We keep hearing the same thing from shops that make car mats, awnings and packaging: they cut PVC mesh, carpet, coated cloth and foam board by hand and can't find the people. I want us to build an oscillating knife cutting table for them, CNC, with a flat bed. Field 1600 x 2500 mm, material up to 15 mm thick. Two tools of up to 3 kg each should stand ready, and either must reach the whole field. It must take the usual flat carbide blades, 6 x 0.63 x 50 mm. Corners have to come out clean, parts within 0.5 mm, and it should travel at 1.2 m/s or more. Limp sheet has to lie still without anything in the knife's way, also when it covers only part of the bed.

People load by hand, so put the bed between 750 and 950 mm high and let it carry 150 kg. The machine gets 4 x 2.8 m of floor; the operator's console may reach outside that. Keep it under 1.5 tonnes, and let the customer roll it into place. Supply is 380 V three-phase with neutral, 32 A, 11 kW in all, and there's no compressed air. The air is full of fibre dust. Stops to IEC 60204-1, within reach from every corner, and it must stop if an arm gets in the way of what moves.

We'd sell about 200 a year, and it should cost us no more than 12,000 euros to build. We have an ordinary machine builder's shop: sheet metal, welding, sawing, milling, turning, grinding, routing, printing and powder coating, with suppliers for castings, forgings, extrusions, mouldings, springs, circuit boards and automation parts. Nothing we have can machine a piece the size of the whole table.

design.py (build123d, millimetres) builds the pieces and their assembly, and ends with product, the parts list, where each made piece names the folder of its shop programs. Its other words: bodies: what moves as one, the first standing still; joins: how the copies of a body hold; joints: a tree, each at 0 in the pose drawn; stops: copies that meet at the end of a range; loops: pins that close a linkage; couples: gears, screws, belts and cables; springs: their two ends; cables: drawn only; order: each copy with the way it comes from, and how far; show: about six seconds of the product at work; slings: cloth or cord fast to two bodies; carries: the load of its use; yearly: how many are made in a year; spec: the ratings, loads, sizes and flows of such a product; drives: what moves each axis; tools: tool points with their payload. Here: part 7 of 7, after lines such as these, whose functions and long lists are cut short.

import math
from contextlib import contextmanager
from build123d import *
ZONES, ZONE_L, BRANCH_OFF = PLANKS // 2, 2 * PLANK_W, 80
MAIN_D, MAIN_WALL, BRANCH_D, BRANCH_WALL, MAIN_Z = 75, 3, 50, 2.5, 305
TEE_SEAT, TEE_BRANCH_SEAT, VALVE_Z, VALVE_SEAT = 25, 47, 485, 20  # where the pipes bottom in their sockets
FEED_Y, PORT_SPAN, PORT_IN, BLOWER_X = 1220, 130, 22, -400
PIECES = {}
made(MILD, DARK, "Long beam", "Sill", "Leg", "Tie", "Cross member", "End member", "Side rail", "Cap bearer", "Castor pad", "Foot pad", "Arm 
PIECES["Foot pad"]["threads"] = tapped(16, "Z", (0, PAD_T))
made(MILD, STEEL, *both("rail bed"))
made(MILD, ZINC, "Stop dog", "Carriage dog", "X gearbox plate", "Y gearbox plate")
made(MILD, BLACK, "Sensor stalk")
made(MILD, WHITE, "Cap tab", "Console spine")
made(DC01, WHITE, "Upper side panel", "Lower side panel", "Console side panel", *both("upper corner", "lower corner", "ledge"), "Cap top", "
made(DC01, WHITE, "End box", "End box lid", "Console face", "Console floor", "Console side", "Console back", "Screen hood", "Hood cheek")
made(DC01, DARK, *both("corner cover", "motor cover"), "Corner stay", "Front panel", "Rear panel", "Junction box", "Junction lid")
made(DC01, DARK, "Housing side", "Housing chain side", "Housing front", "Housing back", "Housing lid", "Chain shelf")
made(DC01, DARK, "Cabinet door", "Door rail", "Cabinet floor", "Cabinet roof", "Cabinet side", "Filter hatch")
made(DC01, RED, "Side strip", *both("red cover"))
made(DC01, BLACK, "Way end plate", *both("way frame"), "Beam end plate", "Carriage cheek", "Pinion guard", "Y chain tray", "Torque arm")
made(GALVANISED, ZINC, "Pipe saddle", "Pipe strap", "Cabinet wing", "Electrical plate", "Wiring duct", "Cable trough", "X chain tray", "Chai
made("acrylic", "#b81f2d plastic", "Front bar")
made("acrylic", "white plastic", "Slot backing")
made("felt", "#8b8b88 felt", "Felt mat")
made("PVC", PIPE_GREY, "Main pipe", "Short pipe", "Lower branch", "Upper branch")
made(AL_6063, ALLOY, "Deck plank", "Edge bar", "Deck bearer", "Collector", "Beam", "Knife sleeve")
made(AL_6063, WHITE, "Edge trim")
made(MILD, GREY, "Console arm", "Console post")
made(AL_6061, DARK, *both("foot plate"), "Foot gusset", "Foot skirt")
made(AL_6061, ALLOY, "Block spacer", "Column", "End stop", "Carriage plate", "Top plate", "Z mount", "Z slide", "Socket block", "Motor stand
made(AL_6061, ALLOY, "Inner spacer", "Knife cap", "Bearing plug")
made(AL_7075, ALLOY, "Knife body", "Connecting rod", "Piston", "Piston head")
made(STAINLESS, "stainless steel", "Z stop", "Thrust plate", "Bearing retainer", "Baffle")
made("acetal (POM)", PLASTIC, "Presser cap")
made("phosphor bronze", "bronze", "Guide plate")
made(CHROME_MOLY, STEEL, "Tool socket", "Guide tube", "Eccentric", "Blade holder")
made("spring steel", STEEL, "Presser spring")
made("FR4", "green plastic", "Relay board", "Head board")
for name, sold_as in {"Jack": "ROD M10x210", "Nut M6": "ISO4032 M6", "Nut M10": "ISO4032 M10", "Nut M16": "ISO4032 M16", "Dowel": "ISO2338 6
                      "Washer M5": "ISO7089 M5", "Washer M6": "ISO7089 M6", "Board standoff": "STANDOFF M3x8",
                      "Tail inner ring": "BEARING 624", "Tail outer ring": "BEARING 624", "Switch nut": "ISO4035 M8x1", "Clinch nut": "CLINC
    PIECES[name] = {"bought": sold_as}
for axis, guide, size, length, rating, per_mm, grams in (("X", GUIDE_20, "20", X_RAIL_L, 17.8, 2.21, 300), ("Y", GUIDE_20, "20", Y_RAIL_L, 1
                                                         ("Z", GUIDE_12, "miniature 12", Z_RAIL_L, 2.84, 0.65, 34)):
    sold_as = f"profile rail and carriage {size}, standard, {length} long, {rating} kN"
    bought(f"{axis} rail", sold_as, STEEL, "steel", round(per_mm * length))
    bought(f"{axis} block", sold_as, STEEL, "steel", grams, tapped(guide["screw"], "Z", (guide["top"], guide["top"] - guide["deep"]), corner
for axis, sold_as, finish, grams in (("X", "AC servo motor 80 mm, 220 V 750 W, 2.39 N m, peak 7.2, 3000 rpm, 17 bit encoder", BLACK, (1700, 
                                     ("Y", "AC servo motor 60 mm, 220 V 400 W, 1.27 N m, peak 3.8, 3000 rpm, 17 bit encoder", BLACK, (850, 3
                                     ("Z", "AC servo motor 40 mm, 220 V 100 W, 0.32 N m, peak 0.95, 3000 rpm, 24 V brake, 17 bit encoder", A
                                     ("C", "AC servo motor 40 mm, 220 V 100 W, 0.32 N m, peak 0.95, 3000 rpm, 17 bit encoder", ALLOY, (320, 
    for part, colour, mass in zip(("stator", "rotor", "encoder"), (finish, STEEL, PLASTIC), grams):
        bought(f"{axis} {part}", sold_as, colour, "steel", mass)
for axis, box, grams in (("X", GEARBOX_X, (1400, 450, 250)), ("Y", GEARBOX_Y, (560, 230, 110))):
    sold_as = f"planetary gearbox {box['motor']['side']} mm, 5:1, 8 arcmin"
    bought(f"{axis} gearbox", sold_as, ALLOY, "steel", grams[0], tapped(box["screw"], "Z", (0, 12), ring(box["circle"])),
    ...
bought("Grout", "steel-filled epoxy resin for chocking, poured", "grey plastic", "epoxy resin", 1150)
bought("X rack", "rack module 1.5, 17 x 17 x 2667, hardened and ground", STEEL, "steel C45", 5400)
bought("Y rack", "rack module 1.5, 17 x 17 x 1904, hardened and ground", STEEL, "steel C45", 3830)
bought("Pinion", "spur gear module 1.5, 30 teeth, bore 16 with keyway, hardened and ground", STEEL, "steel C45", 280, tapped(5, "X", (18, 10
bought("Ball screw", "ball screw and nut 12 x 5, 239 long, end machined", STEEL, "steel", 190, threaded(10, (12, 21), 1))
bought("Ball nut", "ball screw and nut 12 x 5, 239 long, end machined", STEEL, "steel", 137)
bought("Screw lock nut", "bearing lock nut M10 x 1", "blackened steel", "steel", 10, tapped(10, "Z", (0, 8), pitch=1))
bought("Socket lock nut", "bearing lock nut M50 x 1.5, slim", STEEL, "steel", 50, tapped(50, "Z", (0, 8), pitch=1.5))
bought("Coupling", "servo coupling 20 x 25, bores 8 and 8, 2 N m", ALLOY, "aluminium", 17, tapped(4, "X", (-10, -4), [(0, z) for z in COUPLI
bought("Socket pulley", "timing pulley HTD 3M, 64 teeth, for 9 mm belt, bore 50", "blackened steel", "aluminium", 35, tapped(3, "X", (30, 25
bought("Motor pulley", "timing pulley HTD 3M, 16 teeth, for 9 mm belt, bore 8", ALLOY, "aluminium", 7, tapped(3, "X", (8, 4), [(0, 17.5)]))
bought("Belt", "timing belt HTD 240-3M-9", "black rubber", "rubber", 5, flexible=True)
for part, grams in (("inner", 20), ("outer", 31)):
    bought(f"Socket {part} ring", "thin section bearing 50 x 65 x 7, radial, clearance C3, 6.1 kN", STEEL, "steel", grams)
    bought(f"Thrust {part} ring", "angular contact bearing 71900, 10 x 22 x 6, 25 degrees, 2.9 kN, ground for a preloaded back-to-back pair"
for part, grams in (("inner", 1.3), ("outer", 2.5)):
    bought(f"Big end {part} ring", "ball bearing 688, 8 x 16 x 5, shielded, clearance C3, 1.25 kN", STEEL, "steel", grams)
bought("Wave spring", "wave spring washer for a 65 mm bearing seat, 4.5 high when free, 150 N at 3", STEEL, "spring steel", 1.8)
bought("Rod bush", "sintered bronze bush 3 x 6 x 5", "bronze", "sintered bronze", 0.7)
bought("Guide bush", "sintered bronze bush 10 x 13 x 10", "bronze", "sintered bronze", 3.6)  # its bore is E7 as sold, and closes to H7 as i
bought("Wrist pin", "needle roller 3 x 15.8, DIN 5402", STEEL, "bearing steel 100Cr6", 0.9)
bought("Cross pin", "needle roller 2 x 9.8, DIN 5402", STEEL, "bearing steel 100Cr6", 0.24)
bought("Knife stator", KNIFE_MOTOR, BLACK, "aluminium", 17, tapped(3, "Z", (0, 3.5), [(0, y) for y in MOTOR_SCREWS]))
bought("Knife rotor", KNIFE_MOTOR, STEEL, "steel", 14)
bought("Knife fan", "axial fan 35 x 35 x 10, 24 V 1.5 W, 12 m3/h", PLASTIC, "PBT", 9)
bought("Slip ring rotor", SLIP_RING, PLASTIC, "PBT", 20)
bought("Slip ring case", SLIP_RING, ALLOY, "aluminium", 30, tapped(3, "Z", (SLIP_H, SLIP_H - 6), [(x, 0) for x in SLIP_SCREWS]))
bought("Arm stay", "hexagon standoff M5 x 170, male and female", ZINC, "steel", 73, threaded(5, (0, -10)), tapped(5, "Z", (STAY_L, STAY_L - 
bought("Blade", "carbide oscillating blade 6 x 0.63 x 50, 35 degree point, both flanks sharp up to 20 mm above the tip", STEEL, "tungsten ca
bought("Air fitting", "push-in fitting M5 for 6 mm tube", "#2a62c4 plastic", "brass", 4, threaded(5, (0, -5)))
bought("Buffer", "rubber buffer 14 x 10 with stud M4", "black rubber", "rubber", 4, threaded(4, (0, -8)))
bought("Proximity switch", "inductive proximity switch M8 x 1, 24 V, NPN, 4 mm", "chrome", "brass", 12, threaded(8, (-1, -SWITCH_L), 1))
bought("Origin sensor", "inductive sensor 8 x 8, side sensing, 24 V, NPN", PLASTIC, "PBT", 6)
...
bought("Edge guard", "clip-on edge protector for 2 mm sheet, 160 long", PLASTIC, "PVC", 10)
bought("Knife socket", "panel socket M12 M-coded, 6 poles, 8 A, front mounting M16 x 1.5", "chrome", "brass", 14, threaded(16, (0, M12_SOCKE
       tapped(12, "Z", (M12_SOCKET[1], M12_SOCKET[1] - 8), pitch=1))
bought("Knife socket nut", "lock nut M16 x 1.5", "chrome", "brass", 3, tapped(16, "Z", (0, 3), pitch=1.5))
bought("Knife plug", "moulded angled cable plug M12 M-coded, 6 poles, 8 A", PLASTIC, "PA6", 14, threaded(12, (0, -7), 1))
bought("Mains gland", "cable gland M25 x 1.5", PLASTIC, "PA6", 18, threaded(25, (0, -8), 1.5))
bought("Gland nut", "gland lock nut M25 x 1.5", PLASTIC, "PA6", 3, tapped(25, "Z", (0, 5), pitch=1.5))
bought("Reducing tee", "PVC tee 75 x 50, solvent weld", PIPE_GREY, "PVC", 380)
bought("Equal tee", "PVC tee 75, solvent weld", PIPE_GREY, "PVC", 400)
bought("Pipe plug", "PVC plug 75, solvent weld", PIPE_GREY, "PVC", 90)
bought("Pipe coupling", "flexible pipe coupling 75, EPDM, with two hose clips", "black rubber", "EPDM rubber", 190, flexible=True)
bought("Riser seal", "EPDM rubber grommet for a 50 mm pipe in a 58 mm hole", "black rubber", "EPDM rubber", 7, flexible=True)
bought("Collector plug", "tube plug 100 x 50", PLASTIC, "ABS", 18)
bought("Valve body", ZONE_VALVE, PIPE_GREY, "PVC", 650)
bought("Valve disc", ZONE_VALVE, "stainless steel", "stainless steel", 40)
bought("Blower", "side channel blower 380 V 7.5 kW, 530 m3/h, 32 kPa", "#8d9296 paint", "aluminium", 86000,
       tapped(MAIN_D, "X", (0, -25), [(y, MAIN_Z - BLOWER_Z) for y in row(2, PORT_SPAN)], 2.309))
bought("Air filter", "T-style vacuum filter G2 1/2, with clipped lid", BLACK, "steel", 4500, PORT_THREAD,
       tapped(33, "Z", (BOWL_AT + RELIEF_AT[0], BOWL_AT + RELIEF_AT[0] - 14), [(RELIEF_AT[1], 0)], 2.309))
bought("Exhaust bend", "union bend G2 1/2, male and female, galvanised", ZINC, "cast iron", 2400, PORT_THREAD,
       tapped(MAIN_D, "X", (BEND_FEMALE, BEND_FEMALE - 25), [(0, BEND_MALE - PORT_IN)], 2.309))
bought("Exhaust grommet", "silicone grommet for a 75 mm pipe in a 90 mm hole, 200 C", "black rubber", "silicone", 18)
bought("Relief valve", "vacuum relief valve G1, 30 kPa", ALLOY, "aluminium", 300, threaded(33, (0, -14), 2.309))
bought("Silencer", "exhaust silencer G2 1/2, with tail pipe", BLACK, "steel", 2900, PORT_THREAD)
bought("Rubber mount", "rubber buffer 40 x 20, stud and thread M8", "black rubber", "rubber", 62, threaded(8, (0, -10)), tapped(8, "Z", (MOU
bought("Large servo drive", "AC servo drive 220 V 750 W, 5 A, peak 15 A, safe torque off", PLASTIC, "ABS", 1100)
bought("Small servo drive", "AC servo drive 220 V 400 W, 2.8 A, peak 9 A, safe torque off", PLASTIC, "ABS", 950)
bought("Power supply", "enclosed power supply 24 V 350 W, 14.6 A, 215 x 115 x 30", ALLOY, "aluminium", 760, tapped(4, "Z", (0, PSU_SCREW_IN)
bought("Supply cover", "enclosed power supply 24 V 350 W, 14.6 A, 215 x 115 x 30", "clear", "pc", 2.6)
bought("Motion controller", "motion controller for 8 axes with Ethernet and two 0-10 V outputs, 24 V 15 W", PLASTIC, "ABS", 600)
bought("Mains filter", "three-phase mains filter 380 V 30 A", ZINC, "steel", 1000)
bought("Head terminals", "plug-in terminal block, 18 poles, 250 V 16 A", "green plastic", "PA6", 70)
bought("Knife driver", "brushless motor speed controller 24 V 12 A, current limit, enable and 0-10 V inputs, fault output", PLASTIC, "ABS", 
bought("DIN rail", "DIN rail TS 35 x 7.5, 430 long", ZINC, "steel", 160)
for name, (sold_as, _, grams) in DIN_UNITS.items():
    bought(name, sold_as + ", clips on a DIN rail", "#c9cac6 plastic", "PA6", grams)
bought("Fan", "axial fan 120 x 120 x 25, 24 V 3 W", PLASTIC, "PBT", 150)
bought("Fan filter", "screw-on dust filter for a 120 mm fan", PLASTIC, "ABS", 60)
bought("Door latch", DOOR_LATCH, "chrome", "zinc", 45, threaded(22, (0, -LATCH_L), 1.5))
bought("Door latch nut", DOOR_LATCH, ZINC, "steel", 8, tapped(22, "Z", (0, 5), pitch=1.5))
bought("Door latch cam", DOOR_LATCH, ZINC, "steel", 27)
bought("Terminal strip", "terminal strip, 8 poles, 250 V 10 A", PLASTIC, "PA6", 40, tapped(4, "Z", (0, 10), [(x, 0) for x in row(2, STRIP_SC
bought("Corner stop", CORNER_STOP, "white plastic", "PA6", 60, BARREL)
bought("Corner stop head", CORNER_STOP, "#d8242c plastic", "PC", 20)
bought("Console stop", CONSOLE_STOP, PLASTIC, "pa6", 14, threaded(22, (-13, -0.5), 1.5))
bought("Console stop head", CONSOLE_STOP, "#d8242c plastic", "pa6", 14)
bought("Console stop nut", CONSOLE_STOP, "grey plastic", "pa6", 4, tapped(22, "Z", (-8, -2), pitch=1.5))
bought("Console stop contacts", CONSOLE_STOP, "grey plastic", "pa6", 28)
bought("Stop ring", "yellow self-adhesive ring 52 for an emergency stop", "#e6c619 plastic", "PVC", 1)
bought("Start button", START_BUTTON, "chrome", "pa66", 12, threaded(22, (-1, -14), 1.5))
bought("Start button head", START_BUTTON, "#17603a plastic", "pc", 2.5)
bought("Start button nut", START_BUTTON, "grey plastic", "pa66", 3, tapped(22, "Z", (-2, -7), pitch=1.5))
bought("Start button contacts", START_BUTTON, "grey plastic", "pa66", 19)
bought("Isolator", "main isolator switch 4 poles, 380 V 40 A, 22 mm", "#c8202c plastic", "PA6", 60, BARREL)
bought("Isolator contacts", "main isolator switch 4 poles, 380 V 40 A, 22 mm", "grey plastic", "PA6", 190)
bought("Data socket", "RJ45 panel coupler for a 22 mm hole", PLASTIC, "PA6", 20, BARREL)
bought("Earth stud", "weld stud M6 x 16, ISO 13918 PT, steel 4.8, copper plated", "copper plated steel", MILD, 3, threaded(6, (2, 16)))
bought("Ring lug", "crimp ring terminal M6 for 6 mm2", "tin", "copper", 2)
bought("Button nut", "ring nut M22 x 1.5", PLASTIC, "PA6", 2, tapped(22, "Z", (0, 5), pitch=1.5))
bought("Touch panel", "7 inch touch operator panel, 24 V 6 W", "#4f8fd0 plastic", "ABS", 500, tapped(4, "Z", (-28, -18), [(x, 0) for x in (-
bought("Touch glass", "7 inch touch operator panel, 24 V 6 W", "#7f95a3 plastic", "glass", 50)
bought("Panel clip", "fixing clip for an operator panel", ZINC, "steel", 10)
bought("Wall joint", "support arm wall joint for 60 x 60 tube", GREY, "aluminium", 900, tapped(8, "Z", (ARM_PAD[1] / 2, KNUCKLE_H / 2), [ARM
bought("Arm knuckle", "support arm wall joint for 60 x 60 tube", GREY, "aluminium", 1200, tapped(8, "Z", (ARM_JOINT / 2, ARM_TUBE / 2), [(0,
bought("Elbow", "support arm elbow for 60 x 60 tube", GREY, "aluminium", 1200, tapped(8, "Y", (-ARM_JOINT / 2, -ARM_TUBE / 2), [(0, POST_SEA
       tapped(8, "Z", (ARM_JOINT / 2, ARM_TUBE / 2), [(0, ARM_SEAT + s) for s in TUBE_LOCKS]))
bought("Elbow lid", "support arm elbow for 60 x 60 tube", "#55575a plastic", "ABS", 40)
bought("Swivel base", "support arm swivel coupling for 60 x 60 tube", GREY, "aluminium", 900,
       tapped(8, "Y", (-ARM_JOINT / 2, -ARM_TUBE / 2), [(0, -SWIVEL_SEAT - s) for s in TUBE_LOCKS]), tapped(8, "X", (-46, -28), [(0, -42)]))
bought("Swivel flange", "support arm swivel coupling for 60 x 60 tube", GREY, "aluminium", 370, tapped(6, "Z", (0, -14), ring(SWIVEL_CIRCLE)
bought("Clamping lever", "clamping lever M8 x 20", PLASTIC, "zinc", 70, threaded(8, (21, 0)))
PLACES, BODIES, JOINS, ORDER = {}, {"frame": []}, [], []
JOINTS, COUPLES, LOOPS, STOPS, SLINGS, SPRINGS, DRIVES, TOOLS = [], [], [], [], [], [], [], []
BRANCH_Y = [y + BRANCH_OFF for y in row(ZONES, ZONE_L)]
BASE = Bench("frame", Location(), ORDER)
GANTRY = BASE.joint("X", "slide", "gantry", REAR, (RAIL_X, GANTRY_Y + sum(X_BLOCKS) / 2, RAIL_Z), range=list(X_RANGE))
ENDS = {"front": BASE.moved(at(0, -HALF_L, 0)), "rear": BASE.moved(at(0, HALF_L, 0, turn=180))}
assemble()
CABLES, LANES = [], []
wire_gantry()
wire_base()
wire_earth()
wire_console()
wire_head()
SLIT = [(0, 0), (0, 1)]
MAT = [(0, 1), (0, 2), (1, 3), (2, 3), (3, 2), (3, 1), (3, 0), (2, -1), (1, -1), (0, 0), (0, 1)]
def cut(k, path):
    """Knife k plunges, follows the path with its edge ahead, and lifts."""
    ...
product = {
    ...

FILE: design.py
    "pieces": PIECES,
    "bodies": BODIES,
    "joins": JOINS,
    "joints": JOINTS,
    "stops": STOPS,
    "loops": LOOPS,
    "couples": COUPLES,
    "slings": SLINGS,
    "springs": SPRINGS,
    "drives": DRIVES,
    "tools": TOOLS,
    # Rails
    #   380 V three-phase with neutral, 32 A: gland, isolator, breaker. Blower 16 A through its starter, on the 12 mm cable in the left trough.
    #   220 V drives, 16 A: filter, drive breaker, two contactors in series, then looped over the seven servo drives and to the tool supply.
    #   220 V control, 6 A, on another phase: filter, supply breaker, first supply.
    #   24 V control, 14.6 A, from the first supply: controller, safety relay, relay board, valves, brakes, limit switches, light beams, touch panel, fan; 5 A in all.
    #   24 V tools, 14.6 A, from the second supply: terminal row, 9 mm trunk, head board with its four sensors, two knife drivers and fans; 4 A each, 7 A at a start.
    # Motors, each with a screened power and encoder lead that run unbroken from its own drive to its keyed plugs
    #   X left and right, 750 W, 15 A peak: the two large drives; 7 mm (4 x 1 mm2) and 6 mm leads in the X chain.
    #   Y 400 W, 9 A peak; Z1, Z2, C1, C2 100 W, 3.3 A peak: the five small drives; 6 mm (0.5 mm2) and 5 mm leads through both chains.
    #   The Z brakes, 0.3 A each, hang on their drives' brake outputs, by two more cores of the power leads.
    #   Knives: the two drivers in the head, a socket each in its front, the loop above each tool, and the slip ring to its motor and fan.
    # Inputs and outputs
    #   Each knife driver's enable, 0-10 V speed and fault: controller, terminal row, 9 mm trunk, head terminals (24 V and signals only), 4 mm lead.
    #   Four X limit switches: controller. Two Y limit switches and the three light beams: junction boxes, 6 mm lead in the X chain, terminal row.
    #   Z home switches and C origin sensors: head board, 9 mm trunk. Touch panel and start button: 9 mm cable through the arm.
    #   Seven zone valves: relay board; their 7 mm cable, looped, brings each a steady 24 V and its signal. Cabinet fan: terminal row.
    #   Cutting data: the RJ45 socket in the rear panel, to the controller.
    # Stop circuit, category 1 of IEC 60204-1
    #   The four corner buttons, the console's (5 mm cable through the arm) and the light beams lie in series on both channels of the safety relay.
    #   At once it makes the controller brake all axes and disable the knives, and breaks the line from the relay board to the blower starter's coil.
    #   After 0.2 s it opens the safe torque off inputs of all seven drives and drops both contactors, whose mirror contacts it watches.
    # Earth: inlet, terminal row, then a lead each to the electrical plate, the frame, the door, the end panels and, through the X chain, the Y tray;
    #   from there to both motor covers and, through the Y chain, the head's housing and its lid. The motors have their leads' earth cores.
    "cables": CABLES,
    "order": ORDER,
    "show": cut(2, SLIT) + cut(1, MAT),
    "carries": [{"on": ["Felt mat-1"], "newtons": 1500}],
    "spec": {"grams": 1200000, "volts": 380, "watts": 11000,
             "flows": [{"of": "air", "bar": 0.3, "in": [0, BRANCH_Y[-1], VALVE_Z + 100], "out": [BLOWER_X - 40, FEED_Y, MAIN_Z],
                        "open": {f"zone {k}": 90 * (k < ZONES) for k in range(1, ZONES + 1)}, "shut": {f"zone {k}": 90 for k in range(1, ZONES + 1)}}]},
}
